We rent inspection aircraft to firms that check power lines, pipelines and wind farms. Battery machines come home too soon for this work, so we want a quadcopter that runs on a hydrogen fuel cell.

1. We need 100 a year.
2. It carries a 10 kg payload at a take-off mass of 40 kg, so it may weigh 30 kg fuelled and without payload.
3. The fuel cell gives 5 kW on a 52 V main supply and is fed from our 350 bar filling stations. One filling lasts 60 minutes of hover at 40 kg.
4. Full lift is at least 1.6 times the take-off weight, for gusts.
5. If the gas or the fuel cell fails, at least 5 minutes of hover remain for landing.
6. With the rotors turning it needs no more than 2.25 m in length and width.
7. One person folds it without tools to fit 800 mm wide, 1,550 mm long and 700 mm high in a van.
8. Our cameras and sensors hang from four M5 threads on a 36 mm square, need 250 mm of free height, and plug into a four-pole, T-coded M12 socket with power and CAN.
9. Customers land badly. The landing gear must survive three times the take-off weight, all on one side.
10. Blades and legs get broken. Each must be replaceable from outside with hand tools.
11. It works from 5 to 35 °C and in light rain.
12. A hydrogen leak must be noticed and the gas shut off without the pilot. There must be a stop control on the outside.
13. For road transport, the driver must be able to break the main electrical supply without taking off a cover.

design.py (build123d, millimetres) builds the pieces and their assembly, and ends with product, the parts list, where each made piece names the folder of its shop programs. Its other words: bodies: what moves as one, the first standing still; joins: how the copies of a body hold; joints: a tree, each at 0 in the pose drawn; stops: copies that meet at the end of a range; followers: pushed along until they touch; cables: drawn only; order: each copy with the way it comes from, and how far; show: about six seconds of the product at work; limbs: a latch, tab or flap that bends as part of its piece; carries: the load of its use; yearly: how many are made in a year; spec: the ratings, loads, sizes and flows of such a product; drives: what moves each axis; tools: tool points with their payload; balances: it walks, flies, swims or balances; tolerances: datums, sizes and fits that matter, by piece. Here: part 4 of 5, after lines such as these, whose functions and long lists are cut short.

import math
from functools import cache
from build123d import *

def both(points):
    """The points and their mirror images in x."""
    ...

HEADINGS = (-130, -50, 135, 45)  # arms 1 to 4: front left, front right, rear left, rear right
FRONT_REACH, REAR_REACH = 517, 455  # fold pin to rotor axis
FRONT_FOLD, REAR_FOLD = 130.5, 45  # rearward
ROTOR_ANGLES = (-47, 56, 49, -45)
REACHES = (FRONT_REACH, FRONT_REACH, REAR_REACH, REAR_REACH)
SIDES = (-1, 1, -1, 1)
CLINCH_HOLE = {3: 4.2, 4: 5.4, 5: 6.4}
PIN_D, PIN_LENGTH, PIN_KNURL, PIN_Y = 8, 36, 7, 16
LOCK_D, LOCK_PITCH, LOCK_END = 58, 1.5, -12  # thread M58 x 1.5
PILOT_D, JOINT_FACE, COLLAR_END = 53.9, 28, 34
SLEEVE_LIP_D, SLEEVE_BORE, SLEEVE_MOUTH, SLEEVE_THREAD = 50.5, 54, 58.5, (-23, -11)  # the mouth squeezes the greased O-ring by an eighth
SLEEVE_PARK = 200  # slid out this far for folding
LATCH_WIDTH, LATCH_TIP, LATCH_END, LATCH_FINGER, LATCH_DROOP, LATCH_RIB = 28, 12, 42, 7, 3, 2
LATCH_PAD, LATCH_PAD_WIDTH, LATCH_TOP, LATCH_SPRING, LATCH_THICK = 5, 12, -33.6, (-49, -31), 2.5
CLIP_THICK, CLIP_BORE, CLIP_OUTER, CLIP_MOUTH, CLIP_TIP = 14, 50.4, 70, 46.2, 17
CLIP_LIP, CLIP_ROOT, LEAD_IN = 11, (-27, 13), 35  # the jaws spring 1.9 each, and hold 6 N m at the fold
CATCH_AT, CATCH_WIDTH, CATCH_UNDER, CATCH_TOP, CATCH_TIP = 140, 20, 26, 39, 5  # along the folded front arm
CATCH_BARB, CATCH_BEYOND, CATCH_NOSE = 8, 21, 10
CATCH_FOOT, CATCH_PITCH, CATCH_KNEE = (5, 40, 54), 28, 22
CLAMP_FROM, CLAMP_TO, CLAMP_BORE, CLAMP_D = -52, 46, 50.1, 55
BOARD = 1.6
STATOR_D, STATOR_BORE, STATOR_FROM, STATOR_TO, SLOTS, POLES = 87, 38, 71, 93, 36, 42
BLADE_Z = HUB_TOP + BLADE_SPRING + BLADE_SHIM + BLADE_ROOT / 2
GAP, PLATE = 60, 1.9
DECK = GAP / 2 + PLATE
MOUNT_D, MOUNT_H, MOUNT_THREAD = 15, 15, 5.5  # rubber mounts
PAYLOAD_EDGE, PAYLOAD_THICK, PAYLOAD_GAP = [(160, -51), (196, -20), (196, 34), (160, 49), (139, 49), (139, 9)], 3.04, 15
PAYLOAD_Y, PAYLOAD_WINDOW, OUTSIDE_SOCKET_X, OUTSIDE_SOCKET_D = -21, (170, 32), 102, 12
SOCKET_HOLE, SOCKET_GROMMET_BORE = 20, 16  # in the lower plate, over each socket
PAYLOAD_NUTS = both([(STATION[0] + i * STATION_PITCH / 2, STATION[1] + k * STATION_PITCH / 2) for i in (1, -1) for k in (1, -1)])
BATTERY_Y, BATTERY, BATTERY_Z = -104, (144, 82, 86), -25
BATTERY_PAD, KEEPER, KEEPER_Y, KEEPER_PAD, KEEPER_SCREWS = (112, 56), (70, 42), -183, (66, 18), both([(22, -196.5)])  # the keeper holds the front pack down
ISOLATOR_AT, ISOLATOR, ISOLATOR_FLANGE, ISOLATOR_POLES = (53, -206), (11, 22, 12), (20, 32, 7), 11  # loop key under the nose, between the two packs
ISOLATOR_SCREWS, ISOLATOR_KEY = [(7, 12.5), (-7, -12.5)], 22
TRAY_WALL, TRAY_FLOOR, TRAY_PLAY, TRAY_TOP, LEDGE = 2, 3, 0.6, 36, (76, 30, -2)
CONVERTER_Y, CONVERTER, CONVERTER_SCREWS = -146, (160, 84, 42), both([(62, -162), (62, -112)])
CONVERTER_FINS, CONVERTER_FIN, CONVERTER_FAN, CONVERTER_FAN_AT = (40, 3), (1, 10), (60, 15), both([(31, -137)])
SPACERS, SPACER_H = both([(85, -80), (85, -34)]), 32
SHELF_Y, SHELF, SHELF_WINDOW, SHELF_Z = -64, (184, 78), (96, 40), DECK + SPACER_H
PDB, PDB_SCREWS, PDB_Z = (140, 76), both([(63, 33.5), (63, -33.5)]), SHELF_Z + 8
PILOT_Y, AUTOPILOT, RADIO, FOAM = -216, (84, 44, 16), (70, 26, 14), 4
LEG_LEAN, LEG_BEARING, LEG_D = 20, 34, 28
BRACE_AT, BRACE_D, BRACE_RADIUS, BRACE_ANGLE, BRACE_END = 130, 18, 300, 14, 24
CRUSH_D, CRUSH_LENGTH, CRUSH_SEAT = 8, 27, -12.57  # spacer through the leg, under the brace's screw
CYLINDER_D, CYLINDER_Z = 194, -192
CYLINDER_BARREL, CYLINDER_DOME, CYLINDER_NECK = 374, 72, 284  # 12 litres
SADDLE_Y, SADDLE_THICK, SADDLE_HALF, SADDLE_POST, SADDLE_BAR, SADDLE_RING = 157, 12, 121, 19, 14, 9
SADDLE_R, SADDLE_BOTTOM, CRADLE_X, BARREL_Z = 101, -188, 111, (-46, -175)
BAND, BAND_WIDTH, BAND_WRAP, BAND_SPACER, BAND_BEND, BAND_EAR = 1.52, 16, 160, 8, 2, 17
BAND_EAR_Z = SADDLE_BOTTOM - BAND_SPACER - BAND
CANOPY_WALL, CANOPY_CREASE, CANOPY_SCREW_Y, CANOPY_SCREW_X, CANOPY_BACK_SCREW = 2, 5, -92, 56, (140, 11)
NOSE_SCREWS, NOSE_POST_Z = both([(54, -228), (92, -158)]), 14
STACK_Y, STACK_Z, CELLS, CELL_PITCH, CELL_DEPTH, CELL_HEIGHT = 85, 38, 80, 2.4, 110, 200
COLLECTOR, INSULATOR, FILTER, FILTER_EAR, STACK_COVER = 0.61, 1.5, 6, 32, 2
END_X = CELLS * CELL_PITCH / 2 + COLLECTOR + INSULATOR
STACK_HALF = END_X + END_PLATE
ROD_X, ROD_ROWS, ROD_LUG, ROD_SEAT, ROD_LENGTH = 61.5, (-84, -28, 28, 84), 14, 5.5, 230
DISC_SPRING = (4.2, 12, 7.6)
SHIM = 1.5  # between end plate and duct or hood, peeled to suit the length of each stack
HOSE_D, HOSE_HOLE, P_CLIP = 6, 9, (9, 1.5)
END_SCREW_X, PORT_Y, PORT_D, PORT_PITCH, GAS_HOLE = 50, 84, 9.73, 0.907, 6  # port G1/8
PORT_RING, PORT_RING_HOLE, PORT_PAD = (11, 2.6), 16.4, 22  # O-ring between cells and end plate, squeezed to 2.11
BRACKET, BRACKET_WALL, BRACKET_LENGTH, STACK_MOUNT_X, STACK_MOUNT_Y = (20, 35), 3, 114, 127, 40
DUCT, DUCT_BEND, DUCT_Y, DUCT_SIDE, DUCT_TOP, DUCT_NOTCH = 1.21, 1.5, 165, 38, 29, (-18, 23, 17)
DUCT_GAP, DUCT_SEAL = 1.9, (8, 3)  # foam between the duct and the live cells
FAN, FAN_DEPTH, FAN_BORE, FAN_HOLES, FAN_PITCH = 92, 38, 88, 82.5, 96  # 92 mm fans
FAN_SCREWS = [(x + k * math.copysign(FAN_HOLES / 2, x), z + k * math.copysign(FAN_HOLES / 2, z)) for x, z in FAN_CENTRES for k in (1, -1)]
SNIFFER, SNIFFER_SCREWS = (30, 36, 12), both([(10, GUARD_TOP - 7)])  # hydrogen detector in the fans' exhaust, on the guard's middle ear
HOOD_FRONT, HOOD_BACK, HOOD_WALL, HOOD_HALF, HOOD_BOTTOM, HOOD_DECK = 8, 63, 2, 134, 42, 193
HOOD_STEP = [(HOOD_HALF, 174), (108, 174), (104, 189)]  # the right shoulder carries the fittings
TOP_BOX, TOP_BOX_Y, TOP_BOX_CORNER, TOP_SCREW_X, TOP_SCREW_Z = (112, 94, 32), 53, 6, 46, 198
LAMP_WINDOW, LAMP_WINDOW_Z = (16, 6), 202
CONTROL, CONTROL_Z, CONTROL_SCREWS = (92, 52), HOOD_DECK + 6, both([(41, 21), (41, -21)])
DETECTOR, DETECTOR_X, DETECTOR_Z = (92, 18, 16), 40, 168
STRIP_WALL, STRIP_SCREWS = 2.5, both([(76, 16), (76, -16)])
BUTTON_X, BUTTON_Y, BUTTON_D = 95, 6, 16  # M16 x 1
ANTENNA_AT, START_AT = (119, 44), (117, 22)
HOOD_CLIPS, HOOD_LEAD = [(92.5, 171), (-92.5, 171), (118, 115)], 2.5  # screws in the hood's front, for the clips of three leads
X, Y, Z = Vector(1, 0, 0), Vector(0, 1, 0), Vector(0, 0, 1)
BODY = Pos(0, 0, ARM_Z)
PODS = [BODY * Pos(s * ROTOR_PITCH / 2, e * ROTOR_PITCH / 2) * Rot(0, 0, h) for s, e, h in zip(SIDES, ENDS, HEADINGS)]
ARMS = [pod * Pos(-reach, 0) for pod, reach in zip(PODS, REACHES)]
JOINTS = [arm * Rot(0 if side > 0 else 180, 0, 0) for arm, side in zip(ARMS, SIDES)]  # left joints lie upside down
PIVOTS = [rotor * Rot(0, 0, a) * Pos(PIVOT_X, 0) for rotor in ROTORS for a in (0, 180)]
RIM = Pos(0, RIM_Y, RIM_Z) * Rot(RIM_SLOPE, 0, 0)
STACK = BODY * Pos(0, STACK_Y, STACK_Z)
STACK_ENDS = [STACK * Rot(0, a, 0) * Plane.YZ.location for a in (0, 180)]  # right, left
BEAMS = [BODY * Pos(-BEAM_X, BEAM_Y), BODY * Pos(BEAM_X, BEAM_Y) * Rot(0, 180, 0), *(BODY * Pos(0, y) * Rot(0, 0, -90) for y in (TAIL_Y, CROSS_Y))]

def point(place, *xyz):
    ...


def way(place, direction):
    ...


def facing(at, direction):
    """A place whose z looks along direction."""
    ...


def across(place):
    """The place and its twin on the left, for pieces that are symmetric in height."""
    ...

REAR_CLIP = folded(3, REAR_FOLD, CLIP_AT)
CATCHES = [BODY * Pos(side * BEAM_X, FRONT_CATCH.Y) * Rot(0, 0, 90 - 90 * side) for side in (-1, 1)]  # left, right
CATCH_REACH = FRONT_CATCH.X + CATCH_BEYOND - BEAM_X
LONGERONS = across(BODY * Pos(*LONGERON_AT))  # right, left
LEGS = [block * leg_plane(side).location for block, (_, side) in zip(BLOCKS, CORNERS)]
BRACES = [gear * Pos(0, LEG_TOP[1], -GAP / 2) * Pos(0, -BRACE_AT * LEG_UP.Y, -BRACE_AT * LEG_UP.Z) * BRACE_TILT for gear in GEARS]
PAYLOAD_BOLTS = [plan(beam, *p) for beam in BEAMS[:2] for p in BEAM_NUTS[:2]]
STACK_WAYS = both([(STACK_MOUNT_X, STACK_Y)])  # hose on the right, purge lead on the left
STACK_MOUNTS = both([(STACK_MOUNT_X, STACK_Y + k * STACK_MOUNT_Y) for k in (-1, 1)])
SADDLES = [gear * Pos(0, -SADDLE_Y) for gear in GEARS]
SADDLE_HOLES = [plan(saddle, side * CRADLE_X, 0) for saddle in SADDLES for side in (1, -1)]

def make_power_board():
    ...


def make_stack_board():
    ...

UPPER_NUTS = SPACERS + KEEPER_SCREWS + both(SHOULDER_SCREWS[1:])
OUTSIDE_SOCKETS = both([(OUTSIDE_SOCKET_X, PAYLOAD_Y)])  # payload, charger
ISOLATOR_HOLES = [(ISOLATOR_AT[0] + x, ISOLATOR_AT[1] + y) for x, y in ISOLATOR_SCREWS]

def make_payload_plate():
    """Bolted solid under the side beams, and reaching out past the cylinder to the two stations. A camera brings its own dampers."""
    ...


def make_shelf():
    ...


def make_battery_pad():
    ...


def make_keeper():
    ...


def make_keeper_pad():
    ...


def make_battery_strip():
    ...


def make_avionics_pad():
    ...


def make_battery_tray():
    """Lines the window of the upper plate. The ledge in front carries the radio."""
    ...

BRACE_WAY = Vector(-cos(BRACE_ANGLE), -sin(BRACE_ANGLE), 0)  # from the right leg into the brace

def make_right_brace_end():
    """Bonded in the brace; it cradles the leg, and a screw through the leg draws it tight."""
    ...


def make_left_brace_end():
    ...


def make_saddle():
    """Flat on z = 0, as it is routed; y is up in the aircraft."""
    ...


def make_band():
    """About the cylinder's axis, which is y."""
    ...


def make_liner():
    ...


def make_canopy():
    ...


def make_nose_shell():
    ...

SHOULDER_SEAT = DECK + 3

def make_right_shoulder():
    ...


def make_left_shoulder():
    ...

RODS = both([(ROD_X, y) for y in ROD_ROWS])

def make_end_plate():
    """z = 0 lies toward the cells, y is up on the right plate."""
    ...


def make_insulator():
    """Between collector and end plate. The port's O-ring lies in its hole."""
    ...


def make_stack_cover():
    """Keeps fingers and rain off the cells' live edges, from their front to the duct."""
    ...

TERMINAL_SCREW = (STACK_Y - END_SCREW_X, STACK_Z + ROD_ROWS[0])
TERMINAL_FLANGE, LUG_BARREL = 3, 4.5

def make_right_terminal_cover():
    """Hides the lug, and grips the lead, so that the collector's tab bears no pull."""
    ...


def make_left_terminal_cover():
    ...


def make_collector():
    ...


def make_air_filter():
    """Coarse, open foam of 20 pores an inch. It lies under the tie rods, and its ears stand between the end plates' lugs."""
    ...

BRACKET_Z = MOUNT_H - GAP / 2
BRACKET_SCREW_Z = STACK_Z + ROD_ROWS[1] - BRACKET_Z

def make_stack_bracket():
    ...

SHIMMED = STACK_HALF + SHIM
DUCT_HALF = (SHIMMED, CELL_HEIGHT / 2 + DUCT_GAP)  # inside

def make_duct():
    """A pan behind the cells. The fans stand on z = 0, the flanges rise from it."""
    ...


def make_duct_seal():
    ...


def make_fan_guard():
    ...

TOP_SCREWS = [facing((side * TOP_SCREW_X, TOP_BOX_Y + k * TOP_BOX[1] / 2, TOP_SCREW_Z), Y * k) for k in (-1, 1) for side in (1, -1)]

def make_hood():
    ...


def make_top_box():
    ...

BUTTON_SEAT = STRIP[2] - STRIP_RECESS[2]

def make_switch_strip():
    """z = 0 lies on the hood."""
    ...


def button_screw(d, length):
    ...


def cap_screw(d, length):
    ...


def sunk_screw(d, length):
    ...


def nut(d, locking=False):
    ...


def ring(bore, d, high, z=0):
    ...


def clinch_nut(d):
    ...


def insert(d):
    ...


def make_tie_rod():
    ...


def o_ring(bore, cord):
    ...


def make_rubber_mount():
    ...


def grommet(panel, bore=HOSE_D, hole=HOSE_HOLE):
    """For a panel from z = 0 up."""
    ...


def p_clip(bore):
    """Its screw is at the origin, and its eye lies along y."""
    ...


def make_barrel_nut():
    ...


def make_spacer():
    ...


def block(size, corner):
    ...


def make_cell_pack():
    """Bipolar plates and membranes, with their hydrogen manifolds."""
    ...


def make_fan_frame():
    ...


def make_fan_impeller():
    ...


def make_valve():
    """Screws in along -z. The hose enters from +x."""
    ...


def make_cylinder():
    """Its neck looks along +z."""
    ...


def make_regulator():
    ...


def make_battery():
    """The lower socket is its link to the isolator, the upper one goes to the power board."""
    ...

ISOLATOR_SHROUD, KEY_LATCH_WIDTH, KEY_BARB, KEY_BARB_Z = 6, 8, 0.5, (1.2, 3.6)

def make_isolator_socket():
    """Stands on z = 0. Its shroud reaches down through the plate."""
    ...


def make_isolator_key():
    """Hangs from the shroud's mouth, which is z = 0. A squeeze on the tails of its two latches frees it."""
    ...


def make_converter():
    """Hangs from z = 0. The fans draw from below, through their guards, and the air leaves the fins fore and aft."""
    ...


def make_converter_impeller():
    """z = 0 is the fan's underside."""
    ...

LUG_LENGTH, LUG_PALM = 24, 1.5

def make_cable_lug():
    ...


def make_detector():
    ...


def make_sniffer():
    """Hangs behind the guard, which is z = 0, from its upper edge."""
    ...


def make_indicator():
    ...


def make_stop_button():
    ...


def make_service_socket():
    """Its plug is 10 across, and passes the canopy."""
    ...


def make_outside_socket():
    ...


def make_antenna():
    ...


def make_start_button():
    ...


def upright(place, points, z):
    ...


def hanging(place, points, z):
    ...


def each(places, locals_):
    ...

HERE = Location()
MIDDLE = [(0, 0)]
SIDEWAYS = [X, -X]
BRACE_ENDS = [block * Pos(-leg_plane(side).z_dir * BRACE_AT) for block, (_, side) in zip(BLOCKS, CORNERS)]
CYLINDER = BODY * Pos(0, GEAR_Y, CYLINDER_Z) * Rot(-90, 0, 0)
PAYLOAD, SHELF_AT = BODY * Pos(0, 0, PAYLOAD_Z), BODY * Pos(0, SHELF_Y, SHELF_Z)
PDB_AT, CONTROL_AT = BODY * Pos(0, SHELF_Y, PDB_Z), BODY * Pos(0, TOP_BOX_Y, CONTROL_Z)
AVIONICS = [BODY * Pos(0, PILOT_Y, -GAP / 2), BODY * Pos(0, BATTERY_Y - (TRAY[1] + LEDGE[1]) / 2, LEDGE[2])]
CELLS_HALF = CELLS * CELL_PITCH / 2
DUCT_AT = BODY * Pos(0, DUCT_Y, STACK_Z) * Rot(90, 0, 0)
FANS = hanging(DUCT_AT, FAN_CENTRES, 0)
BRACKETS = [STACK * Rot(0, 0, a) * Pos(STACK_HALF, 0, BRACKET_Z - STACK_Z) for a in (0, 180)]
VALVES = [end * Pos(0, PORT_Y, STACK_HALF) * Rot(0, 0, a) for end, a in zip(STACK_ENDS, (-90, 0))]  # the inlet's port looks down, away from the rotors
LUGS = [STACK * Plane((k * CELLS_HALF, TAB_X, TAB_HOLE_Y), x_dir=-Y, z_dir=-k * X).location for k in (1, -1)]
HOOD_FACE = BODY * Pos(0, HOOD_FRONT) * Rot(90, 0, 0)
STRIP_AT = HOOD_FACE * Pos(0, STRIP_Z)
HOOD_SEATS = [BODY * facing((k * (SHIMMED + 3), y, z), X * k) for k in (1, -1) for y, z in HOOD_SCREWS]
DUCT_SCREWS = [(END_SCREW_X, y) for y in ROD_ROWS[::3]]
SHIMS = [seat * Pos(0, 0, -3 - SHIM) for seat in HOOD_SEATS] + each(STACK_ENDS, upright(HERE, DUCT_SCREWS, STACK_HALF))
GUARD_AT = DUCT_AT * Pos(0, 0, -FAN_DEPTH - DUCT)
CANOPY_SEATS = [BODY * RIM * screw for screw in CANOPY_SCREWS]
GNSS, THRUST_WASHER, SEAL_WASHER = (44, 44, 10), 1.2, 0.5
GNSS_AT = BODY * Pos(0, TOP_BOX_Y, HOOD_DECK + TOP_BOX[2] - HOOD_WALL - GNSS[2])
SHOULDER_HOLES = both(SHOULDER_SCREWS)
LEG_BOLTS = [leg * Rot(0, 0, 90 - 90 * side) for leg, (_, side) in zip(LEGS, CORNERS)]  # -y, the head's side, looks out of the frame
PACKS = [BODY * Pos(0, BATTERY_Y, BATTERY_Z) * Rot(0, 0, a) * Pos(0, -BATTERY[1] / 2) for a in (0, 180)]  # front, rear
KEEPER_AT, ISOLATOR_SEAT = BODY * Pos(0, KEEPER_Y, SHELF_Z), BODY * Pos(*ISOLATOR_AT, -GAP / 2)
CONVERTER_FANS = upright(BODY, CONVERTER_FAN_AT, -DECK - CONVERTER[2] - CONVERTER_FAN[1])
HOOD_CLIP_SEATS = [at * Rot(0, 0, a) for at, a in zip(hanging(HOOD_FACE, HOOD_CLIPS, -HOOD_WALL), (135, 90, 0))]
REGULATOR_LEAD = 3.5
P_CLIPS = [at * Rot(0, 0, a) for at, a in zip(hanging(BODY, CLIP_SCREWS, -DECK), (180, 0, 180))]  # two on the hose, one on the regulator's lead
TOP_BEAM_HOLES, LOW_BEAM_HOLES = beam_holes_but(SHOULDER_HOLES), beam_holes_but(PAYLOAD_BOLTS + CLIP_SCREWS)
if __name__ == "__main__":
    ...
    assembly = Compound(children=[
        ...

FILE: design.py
        *[at * make_right_brace_end() for at in BRACE_ENDS[::2]],  # Right brace end
        *[at * make_left_brace_end() for at in BRACE_ENDS[1::2]],  # Left brace end
        *[at * facing((-LEG_D / 2 - 0.5, 0, -BRACE_AT), X) * insert(4) for at in LEGS],  # Brace insert
        *[at * facing((CRUSH_SEAT, 0, -BRACE_AT), X) * ring(4.2, CRUSH_D, CRUSH_LENGTH) for at in LEGS],  # Leg spacer
        *[at * facing((CRUSH_SEAT + CRUSH_LENGTH, 0, -BRACE_AT), X) * button_screw(4, 35) for at in LEGS],  # Brace screw
        # cylinder and payload
        *[at * Pos(0, SADDLE_THICK / 2) * Rot(90, 0, 0) * make_saddle() for at in SADDLES],  # Saddle
        *[at * Pos(k * CRADLE_X, 0, z) * make_barrel_nut() for at in SADDLES for k in (1, -1) for z in BARREL_Z],  # Barrel nut
        *[at * button_screw(5, 25) for at in upright(BODY, SADDLE_HOLES, -GAP / 2)],  # Saddle screw
        *[at * Pos(0, 0, CYLINDER_Z) * make_band() for at in SADDLES],  # Band
        *[at * ring(5.3, 10, BAND_SPACER) for at in hanging(BODY, SADDLE_HOLES, SADDLE_BOTTOM)],  # Band spacer
        *[at * cap_screw(5, 30) for at in hanging(BODY, SADDLE_HOLES, BAND_EAR_Z)],  # Band screw
        *[at * Pos(0, 0, CYLINDER_Z) * Rot(90, 0, 0) * make_liner() for at in SADDLES],  # Liner
        CYLINDER * make_cylinder(),  # Hydrogen cylinder-1
        CYLINDER * Pos(0, 0, CYLINDER_NECK) * make_regulator(),  # Regulator-1
        *[at * p_clip(HOSE_D) for at in P_CLIPS[:2]],  # Hose clip
        P_CLIPS[2] * p_clip(REGULATOR_LEAD),  # Lead clip-1
        *[at * Pos(0, 0, P_CLIP[1]) * button_screw(4, 8) for at in P_CLIPS],  # Clip screw
        *[at * grommet(PLATE) for at in upright(BODY, STACK_WAYS, -DECK)],  # Plate grommet
        *[at * grommet(BRACKET_WALL) for at in upright(BODY, STACK_WAYS, BRACKET_Z)],  # Bracket grommet
        *[at * grommet(PLATE, SOCKET_GROMMET_BORE, SOCKET_HOLE) for at in upright(BODY, OUTSIDE_SOCKETS, -DECK)],  # Socket grommet
        *[at * make_rubber_mount() for at in upright(BODY, STACK_MOUNTS, -GAP / 2)],  # Rubber mount
        *[at * button_screw(4, 6) for at in hanging(BODY, STACK_MOUNTS, -DECK)],  # Short mount screw
        *[at * button_screw(4, 8) for at in upright(BODY, STACK_MOUNTS, BRACKET_Z + BRACKET_WALL)],  # Long mount screw
        PAYLOAD * make_payload_plate(),  # Payload plate-1
        *[at * clinch_nut(5) for at in upright(PAYLOAD, PAYLOAD_NUTS, PAYLOAD_THICK)],  # Payload nut
        *[at * ring(4.3, 10, PAYLOAD_GAP) for at in hanging(BODY, PAYLOAD_BOLTS, -DECK)],  # Payload spacer
        *[at * cap_screw(4, 25) for at in hanging(PAYLOAD, PAYLOAD_BOLTS, 0)],  # Payload bolt
        hanging(PAYLOAD, OUTSIDE_SOCKETS, 0)[0] * make_outside_socket(),  # Payload socket-1
        hanging(PAYLOAD, OUTSIDE_SOCKETS, 0)[1] * make_outside_socket(),  # Charging socket-1
        *[at * nut(OUTSIDE_SOCKET_D) for at in upright(PAYLOAD, OUTSIDE_SOCKETS, PAYLOAD_THICK)],  # Socket nut
        # battery bay
        BODY * Pos(0, BATTERY_Y) * make_battery_tray(),  # Battery tray-1
        BODY * Pos(0, CONVERTER_Y, -DECK) * make_converter(),  # Converter-1
        *[at * make_converter_impeller() for at in CONVERTER_FANS],  # Converter impeller
        *[at * sunk_screw(4, 12) for at in upright(BODY, CONVERTER_SCREWS, TRAY_FLOOR - GAP / 2)],  # Converter screw
        *[at * make_battery_strip() for at in upright(BODY, both([(CONVERTER_SCREWS[0][0], BATTERY_Y)]), TRAY_FLOOR - GAP / 2)],  # Battery strip
        *[at * make_battery() for at in PACKS],  # Battery
        ISOLATOR_SEAT * make_isolator_socket(),  # Isolator socket-1
        ISOLATOR_SEAT * Pos(0, 0, -ISOLATOR_SHROUD) * make_isolator_key(),  # Isolator key-1
        *[at * button_screw(3, 8) for at in hanging(BODY, ISOLATOR_HOLES, -DECK)],  # Isolator screw
        *[at * make_spacer() for at in upright(BODY, SPACERS + KEEPER_SCREWS, DECK)],  # Spacer
        SHELF_AT * make_shelf(),  # Shelf-1
        SHELF_AT * Pos(0, 0, -FOAM) * make_battery_pad(),  # Battery pad-1
        *[at * button_screw(4, 8) for at in upright(BODY, SPACERS, SHELF_Z + PLATE)],  # Shelf screw
        KEEPER_AT * make_keeper(),  # Battery keeper-1
        KEEPER_AT * Pos(0, (KEEPER[1] - KEEPER_PAD[1]) / 2 - 1, -FOAM) * make_keeper_pad(),  # Keeper pad-1
        *[at * button_screw(4, 8) for at in upright(BODY, KEEPER_SCREWS, SHELF_Z + PLATE)],  # Keeper screw
        *[at * ring(3, CLINCH_HOLE[3], PDB_Z - SHELF_Z) for at in upright(SHELF_AT, PDB_SCREWS, 0)],  # Standoff
        PDB_AT * make_power_board(),  # Power board-1
        *[at * button_screw(3, 6) for at in upright(PDB_AT, PDB_SCREWS, BOARD) + upright(CONTROL_AT, CONTROL_SCREWS, BOARD)],  # Board screw
        *[at * make_avionics_pad() for at in AVIONICS],  # Avionics pad
        AVIONICS[0] * Pos(0, 0, FOAM) * block(AUTOPILOT, 4),  # Flight controller-1
        AVIONICS[1] * Pos(0, 0, FOAM) * block(RADIO, 3),  # Radio-1
        # fuel cell
        STACK * make_cell_pack(),  # Cell pack-1
        *[STACK_ENDS[0] * Pos(0, 0, z) * make_collector() for z in (CELLS_HALF, -CELLS_HALF - COLLECTOR)],  # Collector
        *[at * Pos(0, 0, END_X - INSULATOR) * make_insulator() for at in STACK_ENDS],  # Insulator
        *[at * Pos(0, PORT_Y, (CELLS_HALF + END_X) / 2) * o_ring(*PORT_RING) for at in STACK_ENDS],  # Port O-ring
        *[STACK * Rot(0, a, 0) * Pos(0, 0, CELL_HEIGHT / 2) * make_stack_cover() for a in (0, 180)],  # Stack cover
        *[at * Pos(0, 0, END_X) * make_end_plate() for at in STACK_ENDS],  # End plate
        *[at * make_tie_rod() for at in upright(STACK_ENDS[0], RODS, ROD_LENGTH / 2)],  # Tie rod
        *[at * ring(*DISC_SPRING) for at in each(STACK_ENDS, upright(HERE, RODS, END_X + ROD_SEAT))],  # Disc spring
        *[at * nut(4) for at in each(STACK_ENDS, upright(HERE, RODS, END_X + ROD_SEAT + DISC_SPRING[2]))],  # Rod nut
        STACK * Pos(0, -CELL_DEPTH / 2) * Rot(90, 0, 0) * make_air_filter(),  # Air filter-1
        *[at * make_stack_bracket() for at in BRACKETS],  # Stack bracket
        *[at * button_screw(4, 10) for at in each(BRACKETS, [facing((BRACKET_WALL, k * END_SCREW_X, BRACKET_SCREW_Z), X) for k in (1, -1)])],  # Bracket screw
        *[at * ring(4.5, 9, SHIM) for at in SHIMS],  # Stack shim
        DUCT_AT * make_duct(),  # Duct-1
        *[at * clinch_nut(4) for at in upright(DUCT_AT, FAN_SCREWS, DUCT)],  # Duct nut
        *[DUCT_AT * Rot(0, 0, a) * Pos(0, DUCT_HALF[1], DUCT_TOP - DUCT_SEAL[0] / 2) * Rot(90, 0, 0) * make_duct_seal() for a in (0, 180)],  # Duct seal
        *[at * button_screw(4, 10) for at in each(STACK_ENDS, upright(HERE, DUCT_SCREWS, SHIMMED + DUCT))],  # Duct screw
        *[at * make_fan_frame() for at in FANS],  # Fan frame
        *[at * make_fan_impeller() for at in FANS],  # Fan impeller
        GUARD_AT * make_fan_guard(),  # Fan guard-1
        GUARD_AT * make_sniffer(),  # Exhaust detector-1
        *[at * button_screw(3, 8) for at in upright(GUARD_AT, SNIFFER_SCREWS, DUCT)],  # Exhaust detector screw
        *[at * button_screw(4, 45) for at in hanging(DUCT_AT, FAN_SCREWS, -FAN_DEPTH - DUCT)],  # Fan screw
        VALVES[0] * make_valve(),  # Inlet valve-1
        VALVES[1] * make_valve(),  # Purge valve-1
        *[at * make_cable_lug() for at in LUGS],  # Cable lug
        *[at * button_screw(5, 10) for at in each(LUGS, hanging(HERE, MIDDLE, -COLLECTOR))],  # Lug screw
        *[at * nut(5, True) for at in each(LUGS, upright(HERE, MIDDLE, LUG_PALM))],  # Lug nut
        BODY * make_right_terminal_cover(),  # Right terminal cover-1
        BODY * make_left_terminal_cover(),  # Left terminal cover-1
        *[BODY * facing((k * (STACK_HALF + TERMINAL_FLANGE), *TERMINAL_SCREW), X * k) * button_screw(4, 10) for k in (1, -1)],  # Terminal screw
        # hood and covers
        BODY * make_hood(),  # Hood-1
        *[at * button_screw(4, 12) for at in HOOD_SEATS],  # Hood screw
        STRIP_AT * make_switch_strip(),  # Switch strip-1
        *[at * button_screw(3, 8) for at in hanging(STRIP_AT, STRIP_SCREWS, -HOOD_WALL)],  # Strip screw
        STRIP_AT * Pos(BUTTON_X, BUTTON_Y, BUTTON_SEAT) * make_stop_button(),  # Stop button-1
        STRIP_AT * Pos(-BUTTON_X, BUTTON_Y, BUTTON_SEAT) * make_service_socket(),  # Service socket-1
        HOOD_FACE * Pos(0, DETECTOR_Z, -HOOD_WALL) * Rot(180, 0, 0) * make_detector(),  # Hydrogen detector-1
        *[at * button_screw(3, 8) for at in upright(HOOD_FACE, both([(DETECTOR_X, DETECTOR_Z)]), 0)],  # Detector screw
        *[at * p_clip(HOOD_LEAD) for at in HOOD_CLIP_SEATS],  # Hood clip

        *[at * button_screw(4, 8) for at in upright(HOOD_FACE, HOOD_CLIPS, 0)],  # Hood clip screw
        *[at * Pos(0, 0, P_CLIP[1]) * nut(4) for at in HOOD_CLIP_SEATS],  # Hood clip nut
        BODY * Pos(*ANTENNA_AT, HOOD_STEP[0][1]) * make_antenna(),  # Antenna-1
        BODY * Pos(*START_AT, HOOD_STEP[0][1]) * make_start_button(),  # Start button-1
        *[at * nut(6) for at in hanging(BODY, [ANTENNA_AT, START_AT], HOOD_STEP[0][1] - HOOD_WALL)],  # Panel nut
        *[at * insert(3) for at in upright(CONTROL_AT, CONTROL_SCREWS, 0) + [BODY * screw * Pos(0, 0, -HOOD_WALL) for screw in TOP_SCREWS]],  # Hood insert
        CONTROL_AT * make_stack_board(),  # Stack controller-1
        BODY * make_top_box(),  # Top box-1
        *[BODY * at * button_screw(3, 8) for at in TOP_SCREWS],  # Top box screw
        BODY * Pos(0, TOP_BOX_Y - TOP_BOX[1] / 2, LAMP_WINDOW_Z) * Rot(90, 0, 0) * make_indicator(),  # Indicator-1
        GNSS_AT * block(GNSS, 5),  # Satellite receiver-1
        BODY * make_nose_shell(),  # Nose shell-1
        *[at * insert(3) for at in hanging(BODY, NOSE_SCREWS, -GAP / 2)],  # Nose insert
        *[at * button_screw(3, 8) for at in hanging(BODY, NOSE_SCREWS, -DECK)],  # Nose screw
        BODY * make_right_shoulder(),  # Right shoulder-1
        BODY * make_left_shoulder(),  # Left shoulder-1
        *[at * button_screw(4, 10) for at in upright(BODY, SHOULDER_HOLES, SHOULDER_SEAT)],  # Shoulder screw
        BODY * RIM * make_canopy(),  # Canopy-1
        *[at * Pos(0, 0, -CANOPY_WALL) * insert(3) for at in CANOPY_SEATS],  # Canopy insert
        *[at * ring(3.2, 6, SEAL_WASHER) for at in CANOPY_SEATS],  # Canopy washer
        *[at * Pos(0, 0, SEAL_WASHER) * button_screw(3, 8) for at in CANOPY_SEATS],  # Canopy screw
    ])


# ================================================================ the product
def made(name, material, finish, **more):
    return {name: {"folder": name.lower().replace(" ", "_"), "material": material, "finish": finish, **more}}


def standard(size, *names):
    return {name: {"bought": size, "finish": "blackened steel"} for name in names}


def unit(name, what, finish, material, grams, *threads, **more):
    return {name: {"bought": what, "finish": finish, "material": material, "grams": grams, **({"threads": list(threads)} if threads else {}), **more}}


def thread(male, d, pitch, start, end):
    return {"male": male, "d": d, "pitch": pitch, "from": list(start), "to": list(end)}


def xyz(vector):
    return [round(v, 5) for v in Vector(vector)]


def named(name, *numbers):
    return [f"{name}-{n}" for n in numbers]


def all_of(name, count):
    return named(name, *range(1, count + 1))


def share(name, i, count=1):
    """The copies that belong to arm, leg or end i."""
    return named(name, *range(i * count + 1, (i + 1) * count + 1))


def put(copies, direction=Z, travel=60, **more):
    return {"put": copies, "from": xyz(direction), "travel": travel, **more}


def led(copies, *moves):
    return {"put": copies, "path": [xyz(move) for move in moves]}


def group(name, first, *steps):
    return {"group": name, "steps": [{"put": first}, *steps]}


AL, AL_SHEET, AL_HARD = "aluminium 6061-T6", "aluminium 5052-H32", "aluminium 7075-T6"
BLACK, NYLON_BLACK, YELLOW = "black anodised", "#1c1c1e plastic", "#d0d531 plastic"
MOTOR = "frameless outrunner motor kit 87 x 22, 36 slots 42 poles, 65 rpm/V, 52 V 3000 W"
FAN_UNIT = "axial fan 92 x 92 x 38 with brushless motor, 36 to 60 V 80 W, 16400 rpm, pulse-width input"
VALVE = "hydrogen solenoid valve G1/8 with face seal and swivel for 6 mm hose, normally closed, 12 V 3 W"
CONVERTER_UNIT = "fuel cell converter and charger, 45 to 80 V in, 52 V 5000 W out, with two 60 mm fans, each with brushless motor, contactor with 10 mA input, and CAN for its readings and current limit"
ISOLATOR_UNIT = "latching anti-spark loop key with panel socket, 8 mm contacts, 60 V 150 A"
CARBON_TUBE = "roll-wrapped tube of high-modulus carbon fibre 50 x 46, 140 GPa along its axis, {:g} long"
PIECES = {
    **made("Lower plate", AL_HARD, BLACK), **made("Upper plate", AL_HARD, BLACK), **made("Beam", "aluminium 6063-T6", BLACK), **made("Longeron", "aluminium 6063-T6", BLACK),
    **made("Root", AL, BLACK, threads=[thread(True, LOCK_D, LOCK_PITCH, (LOCK_END, 0, 0), (SLEEVE_THREAD[0], 0, 0))]),
    **made("Sleeve", AL, BLACK, threads=[thread(False, LOCK_D, LOCK_PITCH, (SLEEVE_THREAD[0], 0, 0), (SLEEVE_THREAD[1], 0, 0))]),
    **made("Socket", AL, BLACK),
    **made("Latch", "PA12", NYLON_BLACK), **made("Arm clip", "PA12", NYLON_BLACK), **made("Arm catch", "PA12", NYLON_BLACK),
    **made("Pod clamp", "aluminium 6063-T6", BLACK), **made("Controller box", AL, BLACK), **made("Motor plate", AL, BLACK),
    **made("Stator carrier", AL, BLACK), **made("Bell", AL, BLACK), **made("Bearing spacer", AL, "aluminium"), **made("Shaft", "stainless steel 420", "steel"),
    **made("Hub", AL_HARD, BLACK), **made("Hub cap", AL_HARD, BLACK), **made("Pivot bush", "stainless steel 303", "steel"),
    **made("Anticlockwise blade", "PPS-GF40", "#262628 plastic"), **made("Clockwise blade", "PPS-GF40", "#262628 plastic"),
    **made("Anticlockwise tang", "aluminium A356", "aluminium"), **made("Clockwise tang", "aluminium A356", "aluminium"),
    **made("Lamp holder", "PA12", "white plastic"), **made("Lens", "PC", "clear"),
    **made("Lamp board", "FR4", "white plastic"), **made("Speed controller", "FR4", "green plastic"), **made("Power board", "FR4", "green plastic"), **made("Stack controller", "FR4", "green plastic"),
    **made("Right leg block", "PA12", NYLON_BLACK), **made("Left leg block", "PA12", NYLON_BLACK), **made("Leg", AL_HARD, BLACK), **made("Foot", "PA12", NYLON_BLACK),
    **made("Skid", AL_HARD, BLACK), **made("Brace", "aluminium 6063-T6", BLACK), **made("Right brace end", "PA12", NYLON_BLACK), **made("Left brace end", "PA12", NYLON_BLACK),
    **made("Saddle", "acetal (POM)", NYLON_BLACK), **made("Band", AL_SHEET, BLACK), **made("Liner", "foam", "black rubber"), **made("Payload plate", AL_SHEET, BLACK),
    **made("Battery tray", "PA12", NYLON_BLACK), **made("Shelf", AL_SHEET, BLACK), **made("Battery keeper", AL_SHEET, BLACK),
    **made("Battery pad", "foam", "black rubber"), **made("Keeper pad", "foam", "black rubber"), **made("Battery strip", "foam", "black rubber"), **made("Avionics pad", "foam", "black rubber"),
    **made("Collector", "copper", "copper"), **made("Insulator", "acetal (POM)", "white plastic"), **made("End plate", AL_HARD, BLACK), **made("Air filter", "foam", "black rubber"),
    **made("Stack cover", "foam", "black rubber"), **made("Right terminal cover", "PA12", NYLON_BLACK), **made("Left terminal cover", "PA12", NYLON_BLACK),
    **made("Stack bracket", "aluminium 6063-T6", BLACK), **made("Duct", AL_SHEET, BLACK), **made("Duct seal", "foam", "black rubber"), **made("Fan guard", AL_SHEET, BLACK),
    **made("Hood", "PA12", "#101012 paint"), **made("Top box", "PA12", "#2c2c2e plastic"), **made("Switch strip", AL, "aluminium"),
    **made("Nose shell", "PA12", NYLON_BLACK), **made("Right shoulder", "PA12", "#d0d531 paint"), **made("Left shoulder", "PA12", "#d0d531 paint"), **made("Canopy", "ASA", YELLOW),
    **standard("ISO7380 M3x6", "Controller screw", "Board screw"),
    **standard("ISO7380 M3x8", "Strip screw", "Nose screw", "Canopy screw", "Exhaust detector screw", "Isolator screw"),
    **standard("ISO7380 M4x6", "Short mount screw"), **standard("ISO7380 M4x8", "Lower beam screw", "Upper beam screw", "Long mount screw", "Shelf screw", "Keeper screw", "Clip screw"),
    **standard("ISO7380 M4x10", "Lower root screw", "Upper root screw", "Bracket screw", "Duct screw", "Shoulder screw", "Catch screw", "Terminal screw"),
    **standard("ISO7380 M4x12", "Hood screw"), **standard("ISO7380 M4x16", "Latch screw"), **standard("ISO4762 M4x25", "Payload bolt"), **standard("ISO7380 M4x35", "Brace screw"),
    **standard("ISO7380 M4x45", "Leg bolt", "Fan screw"), **standard("ISO4762 M4x70", "Frame bolt"),
    **standard("ISO7380 M5x10", "Lug screw"), **standard("ISO7380 M5x12", "Shaft screw"), **standard("ISO7380 M5x25", "Saddle screw"),
    **standard("ISO4762 M4x12", "Hub screw"), **standard("ISO4762 M5x30", "Band screw"), **standard("ISO10642 M4x10", "Box screw", "Carrier screw"),
    **standard("ISO10642 M4x12", "Converter screw"),
    **standard("TAPPING 2.2x6.5", "Lamp screw"),
    **standard("ISO10511 M4", "Frame nut", "Leg nut"), **standard("ISO7040 M5", "Lug nut"),
    **{name: {"bought": size, "finish": "stainless steel"} for size, names in {
        "ISO7380 M3x8": ["Detector screw", "Top box screw"], "ISO7380 M6x30": ["Pivot bolt"], "ISO7089 M6": ["Pivot washer"], "ISO4762 M4x12": ["Pinch screw"],
        "ISO7380 M4x16": ["Lid screw"], "ISO7380 M4x30": ["Motor plate screw"], "TAPPING 2.9x13": ["Holder screw"], "ISO7380 M4x6": ["Plug screw"], "ISO7380 M4x8": ["Hood clip screw"],
        "ISO7380 M4x35": ["Skid bolt"], "ISO10511 M4": ["Skid nut"]}.items() for name in names},
    **{name: {"bought": size} for size, names in {
        "CLINCH M4": ["Plate nut", "Flange nut", "Web nut", "Duct nut"], "CLINCH M5": ["Payload nut"], "STANDOFF M3x8": ["Standoff"],
        "INSERT M3x6": ["Hood insert", "Nose insert", "Canopy insert"], "INSERT M4x6": ["Brace insert"], "ISO2338 4x6": ["Socket dowel"], "ISO2338 4x8": ["Root dowel"],
        "ROD M4x230": ["Tie rod"], "ISO4032 M4": ["Rod nut", "Hood clip nut"], "ISO4035 M6": ["Panel nut"], "ISO4035 M12x1": ["Socket nut"], "ORING 55x2": ["Lock ring"], "ORING 11x2.6": ["Port O-ring"],
        "BEARING 6001": ["Inner ring", "Outer ring"]}.items() for name in names},
    **unit("Fold pin", "hinge pin 8 x 36, knurled over 7 mm at its head", "steel", "stainless steel 303", 14),
    **unit("Front tube", CARBON_TUBE.format(FRONT_REACH + CLAMP_TO - COLLAR_END), "#1c1c1e paint", "carbon fibre", 243),
    **unit("Rear tube", CARBON_TUBE.format(REAR_REACH + CLAMP_TO - COLLAR_END), "#1c1c1e paint", "carbon fibre", 214),
    **unit("Blade bush", "wrapped plain bearing 10 x 12 x 12, stainless back, PTFE-lined", "steel", "stainless steel 316", 3),
    **unit("Lock washer", "wedge-locking washer pair for M4", "steel", "spring steel", 0.4),
    **unit("Band spacer", "round spacer 5.3 x 10 x 8", BLACK, AL, 1.2),
    **unit("Fold bush", "flanged polymer plain bearing 8 x 10 x 8", "dark grey plastic", "acetal (POM)", 0.5),
    **unit("Wave washer", "wave spring washer 12.2 x 17 x 0.25, free height 1.2, 50 N at 0.5", "steel", "spring steel", 0.3),
    **unit("Thrust washer", "large washer ISO 7093 for M5", "steel", "stainless steel 304", 1.5),
    **unit("Blade wave washer", "wave spring washer 10.5 x 20 x 0.2, free height 2, 60 N at 1.2", "steel", "stainless spring steel 301", 0.4),
    **unit("Lower blade washer", "shim washer 10.2 x 24 x 0.3", "steel", "stainless steel 304", 0.9),
    **unit("Upper blade washer", "polymer thrust washer 10.2 x 24 x 0.5", "black plastic", "PA6", 0.2),
    **unit("Disc spring", "column of twelve disc springs 12 x 4.2 x 0.6, four nests of three in series, free height 8.8, 1670 N at 7.6", "blackened steel", "spring steel", 5.6),
    **unit("Stack shim", "self-adhesive laminated shim washer 4.5 x 9 x 1.5", "aluminium", AL, 0.2),
    **unit("Heat pad", "self-adhesive thermal gap pad 44 x 50 x 3.5, 6 W/mK", "grey plastic", "silicone", 18),
    **unit("Latch limiter", "flanged compression limiter for M4, 4.3 x 6 x 5", "steel", "stainless steel 304", 0.9),
    **unit("Payload spacer", "round spacer 4.3 x 10 x 15", BLACK, AL, 2.6),
    **unit("Hose clip", "P-clip for 6 mm hose, M4", "black plastic", "PA6", 0.7), **unit("Lead clip", "P-clip for 3.5 mm cable, M4", "black plastic", "PA6", 0.5),
    **unit("Hood clip", "P-clip for 2.5 mm cable, M4", "black plastic", "PA6", 0.4),
    **unit("Plate grommet", "rubber grommet for a 9 mm hole in 2 mm sheet, 6 mm bore", "black rubber", "rubber EPDM", 0.4),
    **unit("Bracket grommet", "rubber grommet for a 9 mm hole in 3 mm sheet, 6 mm bore", "black rubber", "rubber EPDM", 0.4),
    **unit("Phase pin", "gold-plated bullet plug 4 mm with barbed solder cup, 70 A", "brass", "brass C360", 2.2), **unit("Phase socket", "gold-plated bullet socket 4 mm with solder tail, 70 A", "brass", "brass C360", 1.3),
    **unit("Cable grommet", "rubber grommet for a 25 mm hole, 19 mm bore", "black rubber", "rubber EPDM", 4),
    **unit("Pod grommet", "rubber cable sleeve 19 x 22 x 9", "black rubber", "rubber EPDM", 1),
    **unit("Socket grommet", "rubber grommet for a 20 mm hole in 2 mm sheet, 16 mm bore", "black rubber", "rubber EPDM", 1),
    **unit("Box seal", "O-ring 122 x 1", "black rubber", "rubber EPDM", 0.4),
    **unit("Lead bush", "insulating housing for a 4 mm bullet plug, for a 7 mm hole", "black plastic", "PA6", 0.4),
    **unit("Canopy washer", "sealing washer 3.2 x 6 x 0.5", "black rubber", "rubber EPDM", 0.02),
    **unit("Leg spacer", "round spacer 4.2 x 8 x 27", BLACK, AL, 2.6),
    **unit("Skid cap", "ribbed end plug for 25 mm tube", NYLON_BLACK, "LDPE", 3),
    **unit("Barrel nut", "barrel nut M5, 10 x 12", "steel", "stainless steel 304", 6, thread(False, 5, 0.8, (0, 0, 5), (0, 0, -5))),
    **unit("Rubber mount", "rubber vibration mount 15 x 15, M4 female both ends", "black rubber", "rubber NR", 6,
           thread(False, 4, 0.7, (0, 0, 0), (0, 0, MOUNT_THREAD)), thread(False, 4, 0.7, (0, 0, MOUNT_H), (0, 0, MOUNT_H - MOUNT_THREAD))),
    **unit("Spacer", "hexagon spacer M4 x 32, male and female", "aluminium", AL, 3.5, thread(True, 4, 0.7, (0, 0, 0), (0, 0, -6)), thread(False, 4, 0.7, (0, 0, SPACER_H), (0, 0, SPACER_H - 9))),
    **unit("Cable lug", "tubular cable lug 16 mm2, 5.3 mm hole", "copper", "copper", 8),
    **unit("Stator", MOTOR, "copper", "electrical steel M270-35A", 525), **unit("Magnet ring", MOTOR, "steel", "mild steel S235", 175),
    **unit("Fan frame", FAN_UNIT, "black plastic", "PBT-GF30", 190), **unit("Fan impeller", FAN_UNIT, "black plastic", "PBT-GF30", 60),
    **unit("Cell pack", "open-cathode fuel cell pack, 80 cells, 52 V 5000 W, with a fused voltage tap at every twentieth cell", "#303034 paint", "stainless steel 316", 4500),
    **unit("Inlet valve", VALVE, "steel", "stainless steel 316", 45, thread(True, PORT_D, PORT_PITCH, (0, 0, 0), (0, 0, -8))),
    **unit("Purge valve", VALVE, "steel", "stainless steel 316", 45, thread(True, PORT_D, PORT_PITCH, (0, 0, 0), (0, 0, -8))),
    **unit("Hydrogen cylinder", "carbon-wrapped hydrogen cylinder, 12 litres, 350 bar, filled", "#0a0a0c paint", AL, 3900, thread(False, 18, 1.5, (0, 0, CYLINDER_NECK), (0, 0, CYLINDER_NECK - 24))),
    **unit("Regulator", "cylinder valve and regulator, 350 to 0.55 bar, with normally closed shut-off solenoid 12 V 1.5 W, fill port, burst disc and 5 V pressure sensor", "aluminium", AL, 460, thread(True, 18, 1.5, (0, 0, 0), (0, 0, -18))),
    **unit("Battery", "lithium battery pack for series use, 7 cells, 25.9 V 17.4 Ah 450 Wh, with protection board, fuse, thermistor and two keyed 8 mm sockets of 150 A", "dark grey plastic", "PC", 2080),
    **unit("Isolator socket", ISOLATOR_UNIT, "black plastic", "PA6", 16, *(thread(False, 3, 0.5, (x, y, 0), (x, y, ISOLATOR_FLANGE[2])) for x, y in ISOLATOR_SCREWS)),
    **unit("Isolator key", ISOLATOR_UNIT, "black plastic", "PA6", 18),
    **unit("Converter impeller", CONVERTER_UNIT, "black plastic", "PBT-GF30", 14),
    **unit("Converter", CONVERTER_UNIT, BLACK, AL, 1500,
           *(thread(False, 4, 0.7, (x, y - CONVERTER_Y, 0), (x, y - CONVERTER_Y, -9)) for x, y in CONVERTER_SCREWS)),
    **unit("Flight controller", "flight controller with two inertial units, barometer and two CAN buses, 5 V 2 W", "dark grey plastic", "ABS", 70),
    **unit("Radio", "telemetry and control radio, 12 V 5 W", "aluminium", AL, 45),
    **unit("Satellite receiver", "satellite receiver with patch antenna, CAN, 5 V 0.5 W", "black plastic", "ABS", 30),
    **unit("Compass", "potted magnetometer 14 x 10 x 30 in a keyed case with crush ribs, with socket, CAN, 5 V 0.2 W", "black plastic", "ABS", 7),
    **unit("Exhaust detector", "hydrogen leak detector for air ducts, 5 V 0.5 W", "dark grey plastic", "ABS", 12, *(thread(False, 3, 0.5, (x, y, 0), (x, y, -8)) for x, y in SNIFFER_SCREWS)),
    **unit("Payload socket", "circular panel socket M12, T-coded, 4 poles, 63 V 12 A", "steel", "brass C360", 15, thread(True, OUTSIDE_SOCKET_D, 1, (0, 0, 0), (0, 0, -11))),
    **unit("Charging socket", "circular panel socket M12, L-coded, 63 V 16 A", "steel", "brass C360", 15, thread(True, OUTSIDE_SOCKET_D, 1, (0, 0, 0), (0, 0, -11))),
    **unit("Hydrogen detector", "hydrogen leak detector, 5 V 0.5 W", "dark grey plastic", "ABS", 25, *(thread(False, 3, 0.5, (x, 0, 0), (x, 0, 8)) for x in (DETECTOR_X, -DETECTOR_X))),
    **unit("Indicator", "self-adhesive LED panel indicator 16 x 6, green, 12 V 0.2 W", "#20c878 plastic", "PC", 2),
    **unit("Stop button", "latching stop button M16, sealed to IP67 with potted leads, one break and two changeover contacts, gold-plated, 30 V 1 A", "#c0281e plastic", "PC", 18, thread(True, BUTTON_D, 1, (0, 0, 0), (0, 0, -10))),
    **unit("Service socket", "circular socket M8, 4 poles, in an M16 panel bezel, 30 V 3 A", "#4a3020 plastic", "brass C360", 16, thread(True, BUTTON_D, 1, (0, 0, 0), (0, 0, -10))),
    **unit("Start button", "sealed push button M6, 24 V 0.5 A", "black plastic", "PC", 4, thread(True, 6, 1, (0, 0, 0), (0, 0, -8))),
    **unit("Antenna", "stub antenna 2.4 GHz, M6 bulkhead", "black plastic", "ABS", 12, thread(True, 6, 1, (0, 0, 0), (0, 0, -8))),
}

NAMES = ("front left", "front right", "rear left", "rear right")
TUBES = ["Front tube-1", "Front tube-2", "Rear tube-1", "Rear tube-2"]
BLADES = [*named("Anticlockwise blade", 1, 2), *all_of("Clockwise blade", 4), *named("Anticlockwise blade", 3, 4)]
TANGS = [blade.replace("blade", "tang") for blade in BLADES]
FOLD_STOPS = [["Socket-1", "Root-1"], ["Socket-2", "Root-2"], ["Rear tube-1", "Arm clip-2"], ["Rear tube-2", "Arm clip-1"]]
CHANNELS = all_of("Beam", 4) + all_of("Longeron", 2)
LEG_BLOCKS = ["Right leg block-1", "Left leg block-1", "Right leg block-2", "Left leg block-2"]
BRACE_PLUGS = ["Right brace end-1", "Left brace end-1", "Right brace end-2", "Left brace end-2"]
FOLDS = [side * angle for side, angle in zip(SIDES, (FRONT_FOLD, FRONT_FOLD, REAR_FOLD, REAR_FOLD))]
BLADE_SWING, LATCH_SWING, CATCH_SWING, JAW_SWING, UNLOCKED = 119, 10, 8, 3.4, round(360 * SLEEVE_PARK / LOCK_PITCH)
ON_ARM = {"Socket": 1, "Fold bush": 2, "Socket dowel": 2, "Pod clamp": 1, "Pinch screw": 3, "Lamp holder": 1, "Holder screw": 2, "Lamp board": 1, "Lamp screw": 2, "Lens": 1,
          "Pod grommet": 1, "Controller box": 1, "Box seal": 1, "Box screw": 4, "Heat pad": 1, "Speed controller": 1, "Controller screw": 4, "Motor plate": 1, "Plug screw": 2, "Lock washer": 4, "Motor plate screw": 2, "Lid screw": 2,
          "Stator carrier": 1, "Carrier screw": 4, "Lead bush": 3, "Phase pin": 3, "Phase socket": 3, "Stator": 1, "Outer ring": 2}
ON_ROTOR = {"Inner ring": 2, "Bearing spacer": 1, "Bell": 1, "Magnet ring": 1, "Shaft": 1, "Wave washer": 1, "Thrust washer": 1, "Shaft screw": 1, "Hub": 1, "Hub screw": 4,
            "Pivot bush": 2, "Lower blade washer": 2, "Upper blade washer": 2, "Blade wave washer": 2, "Hub cap": 1, "Pivot washer": 2, "Pivot bolt": 2}

# For transport the front blades lie inward along their arms, and the rear ones outward.
STOWED = {}
for i, name in enumerate(NAMES):
    off = (HEADINGS[i] + (180 if i < 2 else 0) - ROTOR_ANGLES[i] + 180) % 360 - 180
    swing = math.copysign(90, off)
    STOWED |= {f"{name} rotor": off - swing, f"{name} blade 1": swing, f"{name} blade 2": -swing}

# Every screw without a locking nut or washer is set with medium threadlocker, which the joins leave out
BODIES, JOINS, JOINT_LIST, STOPS, LIMBS, FOLLOWERS, DRIVES = {"frame": ["Lower plate-1"]}, [], [], [], [], [], []
for i, name in enumerate(NAMES):
    n, arm, along = i + 1, f"{name} arm", xyz(way(ARMS[i], X))
    BODIES[arm] = [TUBES[i], *(copy for piece, count in ON_ARM.items() for copy in share(piece, i, count))]
    BODIES[f"{name} sleeve"] = [f"Sleeve-{n}"]
    BODIES[f"{name} rotor"] = [copy for piece, count in ON_ROTOR.items() for copy in share(piece, i, count)]
    JOINS += [[f"Fold pin-{n}", f"Root-{n}", "press"], [f"Socket-{n}", TUBES[i], "glue"], [f"Pod clamp-{n}", TUBES[i], "clamp"], [f"Lens-{n}", f"Lamp holder-{n}", "glue"],
              [f"Stator-{n}", f"Stator carrier-{n}", "glue"], [f"Magnet ring-{n}", f"Bell-{n}", "glue"], [f"Shaft-{n}", f"Bell-{n}", "press"], [f"Heat pad-{n}", f"Controller box-{n}", "glue"],
              *([copy, f"Socket-{n}", "press"] for copy in share("Fold bush", i, 2) + share("Socket dowel", i, 2)),
              *([copy, f"Stator carrier-{n}", "press"] for copy in share("Outer ring", i, 2) + share("Lead bush", i, 3)), [f"Cable grommet-{n}", f"Root-{n}", "press"],
              [f"Pod grommet-{n}", f"Pod clamp-{n}", "press"],
              *([copy, f"Root-{n}", "press"] for copy in share("Root dowel", i, 4)), *([copy, f"Latch-{n}", "press"] for copy in share("Latch limiter", i, 2)),
              *([pin, sleeve, "press"] for pin, sleeve in zip(share("Phase pin", i, 3), share("Lead bush", i, 3))), *([copy, f"Speed controller-{n}", "solder"] for copy in share("Phase socket", i, 3))]
    free = {f"{name} lock": UNLOCKED, **STOWED}
    if i < 2:
        free |= {f"{NAMES[i + 2]} lock": UNLOCKED, f"{NAMES[i + 2]} fold": FOLDS[i + 2]}
    JOINT_LIST += [
        # Open, the sleeve holds the fold; folded, the lips of the clip or the barb of the catch hold it.
        {"name": f"{name} fold", "type": "hinge", "on": "frame", "moves": arm, "at": xyz(point(JOINTS[i], 0, PIN_Y)), "axis": [0, 0, 1], "range": sorted([0, FOLDS[i]]), "after": free},
        {"name": f"{name} lock", "type": "screw", "pitch": LOCK_PITCH, "on": arm, "moves": f"{name} sleeve", "at": xyz(ARMS[i].position), "axis": along,
         "range": [0, UNLOCKED], "after": {f"{name} latch": LATCH_SWING}, "holds_by": [f"Latch-{n}", f"Sleeve-{n}"], "comes_out": True},
        {"name": f"{name} rotor", "type": "hinge", "on": arm, "moves": f"{name} rotor", "at": xyz(point(PODS[i], 0, 0, STATOR_FROM)), "axis": [0, 0, 1]}]
    STOPS += [{"joint": f"{name} fold", "at": FOLDS[i], "between": FOLD_STOPS[i]}, {"joint": f"{name} fold", "at": 0, "between": [f"Socket-{n}", f"Root-{n}"]}]
    flex = sum(LATCH_SPRING) / 2
    LIMBS += [{"name": f"{name} latch", "of": f"Latch-{n}", "box": [[flex, -LATCH_WIDTH, -50], [LATCH_END + 2, LATCH_WIDTH, -26]],
               "at": xyz(point(ARMS[i], flex, 0, LATCH_TOP - LATCH_THICK / 2)), "axis": xyz(way(ARMS[i], Y)), "range": [0, LATCH_SWING]}]
    # At 40 kg a rotor lifts 98 N with 2050 rpm, 4.3 N m and 30 A in the windings; at full throttle 183 N with 2790 rpm, 8 N m and 56 A.
    DRIVES += [{"joint": f"{name} rotor", "by": [f"Stator-{n}", f"Magnet ring-{n}"], "rated": 5, "peak": 8, "speed": 2800 * 6, "brake": False}]
    for k in range(2):
        blade_name = f"{name} blade {k + 1}"
        blade, tang, bearing = BODIES[blade_name] = [BLADES[2 * i + k], TANGS[2 * i + k], f"Blade bush-{2 * i + k + 1}"]
        JOINS += [[blade, tang, "overmould"], [bearing, tang, "press"]]
        JOINT_LIST += [{"name": blade_name, "type": "hinge", "on": f"{name} rotor", "moves": blade_name, "at": xyz(point(PIVOTS[2 * i + k], 0, 0, BLADE_Z)), "axis": [0, 0, 1],
                        "range": [-BLADE_SWING, BLADE_SWING], "holds_by": [f"Upper blade washer-{2 * i + k + 1}", blade]}]
for i, (catch, clip) in enumerate(zip(CATCHES, across(REAR_CLIP))):
    flex = CATCH_KNEE + 8
    LIMBS += [{"name": f"catch finger {i + 1}", "of": f"Arm catch-{i + 1}", "box": [[flex, -CATCH_WIDTH, 0], [CATCH_REACH + 2 * CATCH_NOSE, CATCH_WIDTH, CATCH_TOP + 2]],
               "at": xyz(point(catch, flex, 0, (CATCH_UNDER + CATCH_TOP) / 2)), "axis": xyz(way(catch, -Y)), "range": [0, CATCH_SWING]}]
    FOLLOWERS += [{"joint": LIMBS[-1]["name"], "between": [LIMBS[-1]["name"], TUBES[i]], "toward": -1}]
    for n, k in ((1, 1), (2, -1)):
        (x, z), low, high = CLIP_ROOT, *sorted((k * CLIP_ROOT[1], k * CLIP_OUTER))
        LIMBS += [{"name": f"clip jaw {2 * i + n}", "of": f"Arm clip-{i + 1}", "box": [[x, -CLIP_THICK, low], [CLIP_OUTER, CLIP_THICK, high]],
                   "at": xyz(point(clip, x, 0, k * z)), "axis": xyz(way(clip, Y * -k)), "range": [0, JAW_SWING]}]
        FOLLOWERS += [{"joint": LIMBS[-1]["name"], "between": [LIMBS[-1]["name"], TUBES[3 - i]], "toward": -1}]
JOINS += [[f"Stack cover-{n}", "Cell pack-1", "glue"] for n in (1, 2)] + [[copy, f"End plate-{n // 2 % 2 + 1}", "glue"] for n, copy in enumerate(all_of("Stack shim", 8))]
JOINS += [[f"{grommet}-{n}", holder, "press"] for n in (1, 2) for grommet, holder in (("Plate grommet", "Lower plate-1"), ("Bracket grommet", f"Stack bracket-{n}"))]
JOINS += [[f"Socket grommet-{n}", "Lower plate-1", "press"] for n in (1, 2)] + [["Compass-1", "Foot-3", "press"], ["Isolator key-1", "Isolator socket-1", "snap"]]
for n, fan in enumerate(CONVERTER_FANS, 1):
    BODIES[f"converter fan {n}"] = [f"Converter impeller-{n}"]
    JOINT_LIST += [{"name": f"converter fan {n}", "type": "hinge", "on": "frame", "moves": f"converter fan {n}", "at": xyz(point(fan, 0, 0, CONVERTER_FAN[1] / 2)), "axis": [0, 0, 1]}]
    DRIVES += [{"joint": f"converter fan {n}", "by": ["Converter-1", f"Converter impeller-{n}"], "rated": 0.003, "peak": 0.005, "speed": 7000 * 6, "brake": False}]
# The four fans have 240 W at their shafts, and draw 0.18 m3/s. At the stack's full 4.6 kW of heat its cells run 28 K over the air, 63 C on a day of 35.
for i, fan in enumerate(FANS):
    BODIES[f"fan {i + 1}"] = [f"Fan impeller-{i + 1}"]
    JOINT_LIST += [{"name": f"fan {i + 1}", "type": "hinge", "on": "frame", "moves": f"fan {i + 1}", "at": xyz(point(fan, 0, 0, FAN_DEPTH / 2)), "axis": [0, 1, 0]}]
    DRIVES += [{"joint": f"fan {i + 1}", "by": [f"Fan frame-{i + 1}", f"Fan impeller-{i + 1}"], "rated": 0.035, "peak": 0.05, "speed": 16400 * 6, "brake": False}]
    JOINS += [[f"Foot-{i + 1}", f"Leg-{i + 1}", "glue"], [BRACE_PLUGS[i], f"Brace-{i // 2 + 1}", "glue"], [f"Brace insert-{i + 1}", BRACE_PLUGS[i], "press"],
              [f"Leg nut-{i + 1}", LEG_BLOCKS[i], "press"], [f"Skid cap-{i + 1}", f"Skid-{i // 2 + 1}", "press"]]
for pieces, holder in [(all_of("Plate nut", len(UPPER_NUTS)), "Upper plate-1"), *((share("Flange nut", i, 6), beam) for i, beam in enumerate(CHANNELS)), *((share("Web nut", i, 2), f"Beam-{i + 1}") for i in range(2)),
                       (all_of("Payload nut", 8), "Payload plate-1"), (all_of("Standoff", 4), "Shelf-1"), (all_of("Duct nut", 8), "Duct-1"), (all_of("Hood insert", 8), "Hood-1"),
                       (all_of("Nose insert", 4) + all_of("Canopy insert", 2), "Nose shell-1"), (["Canopy insert-3"], "Right shoulder-1"), (["Canopy insert-4"], "Left shoulder-1")]:
    JOINS += [[copy, holder, "press"] for copy in pieces]
JOINS += [[f"Band-{n}", f"Liner-{n}", "clamp"] for n in (1, 2)]
JOINS += [[a, b, "glue"] for a, b in [("Battery pad-1", "Shelf-1"), ("Battery strip-1", "Battery tray-1"), ("Battery strip-2", "Battery tray-1"), ("Duct seal-1", "Duct-1"), ("Duct seal-2", "Duct-1"),
                                      ("Avionics pad-1", "Lower plate-1"), ("Avionics pad-1", "Flight controller-1"), ("Avionics pad-2", "Battery tray-1"), ("Avionics pad-2", "Radio-1"),
                                      ("Keeper pad-1", "Battery keeper-1"), ("Satellite receiver-1", "Top box-1"), ("Indicator-1", "Top box-1"), ("Liner-1", "Hydrogen cylinder-1"), ("Liner-2", "Hydrogen cylinder-1")]]


def arm_steps(i):
    """Motor, pod, lamp and arm are built on the bench. Sleeve and pod slide on once the arm is pinned; the pod's leads go ahead of it through the tube."""
    name, out, side, up = NAMES[i], way(ARMS[i], X), way(ARMS[i], Y), way(JOINTS[i], Z)
    mine = lambda piece: share(piece, i, {**ON_ARM, **ON_ROTOR}.get(piece, 1))
    bearings = list(zip(mine("Inner ring"), mine("Outer ring")))
    return [
        group(f"{name} bell", mine("Bell"), put(mine("Shaft")), put(mine("Magnet ring"), -Z), put(mine("Wave washer"), -Z)),
        group(f"{name} plate", mine("Motor plate"), put(mine("Plug screw"))),
        group(f"{name} motor", mine("Stator carrier"), put(list(bearings[0]), -Z), put(mine("Bearing spacer")), put(list(bearings[1])), put(mine("Stator") + mine("Phase pin")), put(mine("Lead bush"), -Z),
              put([f"@{name} plate"], -Z), put(mine("Carrier screw"), -Z), put([f"@{name} bell"]), put(mine("Thrust washer"), -Z), put(mine("Shaft screw"), -Z)),
        group(f"{name} controller", mine("Speed controller"), put(mine("Phase socket"))),
        group(f"{name} pod", mine("Pod clamp"), put(mine("Pod grommet")), put(mine("Controller box")), put(mine("Box screw")), put(mine("Heat pad")), put([f"@{name} controller"]), put(mine("Controller screw")),
              put(mine("Box seal")), put([f"@{name} motor"]), put(mine("Lock washer")[:2], -Z), put(mine("Motor plate screw"), -Z), put(mine("Lock washer")[2:]), put(mine("Lid screw"))),
        group(f"{name} lamp", mine("Lamp holder"), put(mine("Lamp board"), out), put(mine("Lamp screw"), out), put(mine("Lens"), out)),
        group(f"{name} arm", [TUBES[i]], put(mine("Socket"), -out), put(mine("Socket dowel")[:1]), put(mine("Socket dowel")[1:], -Z), put(mine("Fold bush")[:1], up), put(mine("Fold bush")[1:], -up)),
        put(mine("Lock ring"), out, 80), put([f"@{name} arm"], out), put(mine("Fold pin"), up), put(mine("Sleeve"), out, REACHES[i] + 100), put([f"@{name} pod"], out, 160),
        put([f"@{name} lamp"], out), put(mine("Holder screw")[:1], side), put(mine("Holder screw")[1:], -side), put(mine("Pinch screw"), side)]


def leg_steps(i):
    """Each leg goes in, and comes out, with the frame closed."""
    up = way(LEGS[i], Z)
    return [group(f"leg {i + 1}", share("Foot", i), put(share("Leg", i), up)),
            put([f"@leg {i + 1}"], -up, 2 * GAP), put(share("Leg bolt", i), way(LEG_BOLTS[i], -Y), 46)]


def brace_steps(i):
    ends = (2 * i, 2 * i + 1)
    return [group(f"brace {i + 1}", share("Brace", i), *(step for k, hand in zip(ends, (1, -1)) for step in (
        put([BRACE_PLUGS[k]], -way(BRACES[i], (hand * BRACE_WAY.X, BRACE_WAY.Y, 0))), put(share("Brace insert", k), way(LEGS[k], X))))),
        put([f"@brace {i + 1}"], way(BRACES[i], -Z), 300), *(put(share(piece, k), way(LEGS[k], X)) for k in ends for piece in ("Leg spacer", "Brace screw"))]


def both_ends(piece, count, travel=40):
    return [put(share(piece, i, count), direction, travel) for i, direction in enumerate(SIDEWAYS)]


ORDER = [
    {"put": ["Lower plate-1"]}, put(all_of("Plate grommet", 2)), put(all_of("Socket grommet", 2)),
    put(["Isolator socket-1"]), put(all_of("Isolator screw", 2), -Z),
    *(step for i, beam in enumerate(BEAMS + LONGERONS) for step in (
        group(f"beam {i + 1}", [CHANNELS[i]], led(share("Flange nut", i, 6)[:3], way(beam, Z) * 10, way(beam, X) * 30), led(share("Flange nut", i, 6)[3:], way(beam, Z) * -10, way(beam, X) * 30),
              *([put(share("Web nut", i, 2), way(beam, X))] if i < 2 else [])),
        put([f"@beam {i + 1}"]))),
    put(all_of("Lower beam screw", len(LOW_BEAM_HOLES)), -Z),
    *(step for i, arm in enumerate(ARMS) for step in (
        group(f"root {i + 1}", share("Root", i), put(share("Cable grommet", i), -way(arm, X)), put(share("Root dowel", i, 4)[:2]), put(share("Root dowel", i, 4)[2:], -Z)), put([f"@root {i + 1}"]))),
    put(all_of("Lower root screw", 8), -Z),
    put(["Battery tray-1"], Z, 90), put(["Converter-1", *all_of("Converter impeller", 2)], -Z), put(all_of("Converter screw", 4), Z, 90), put(all_of("Battery strip", 2), Z, 90),
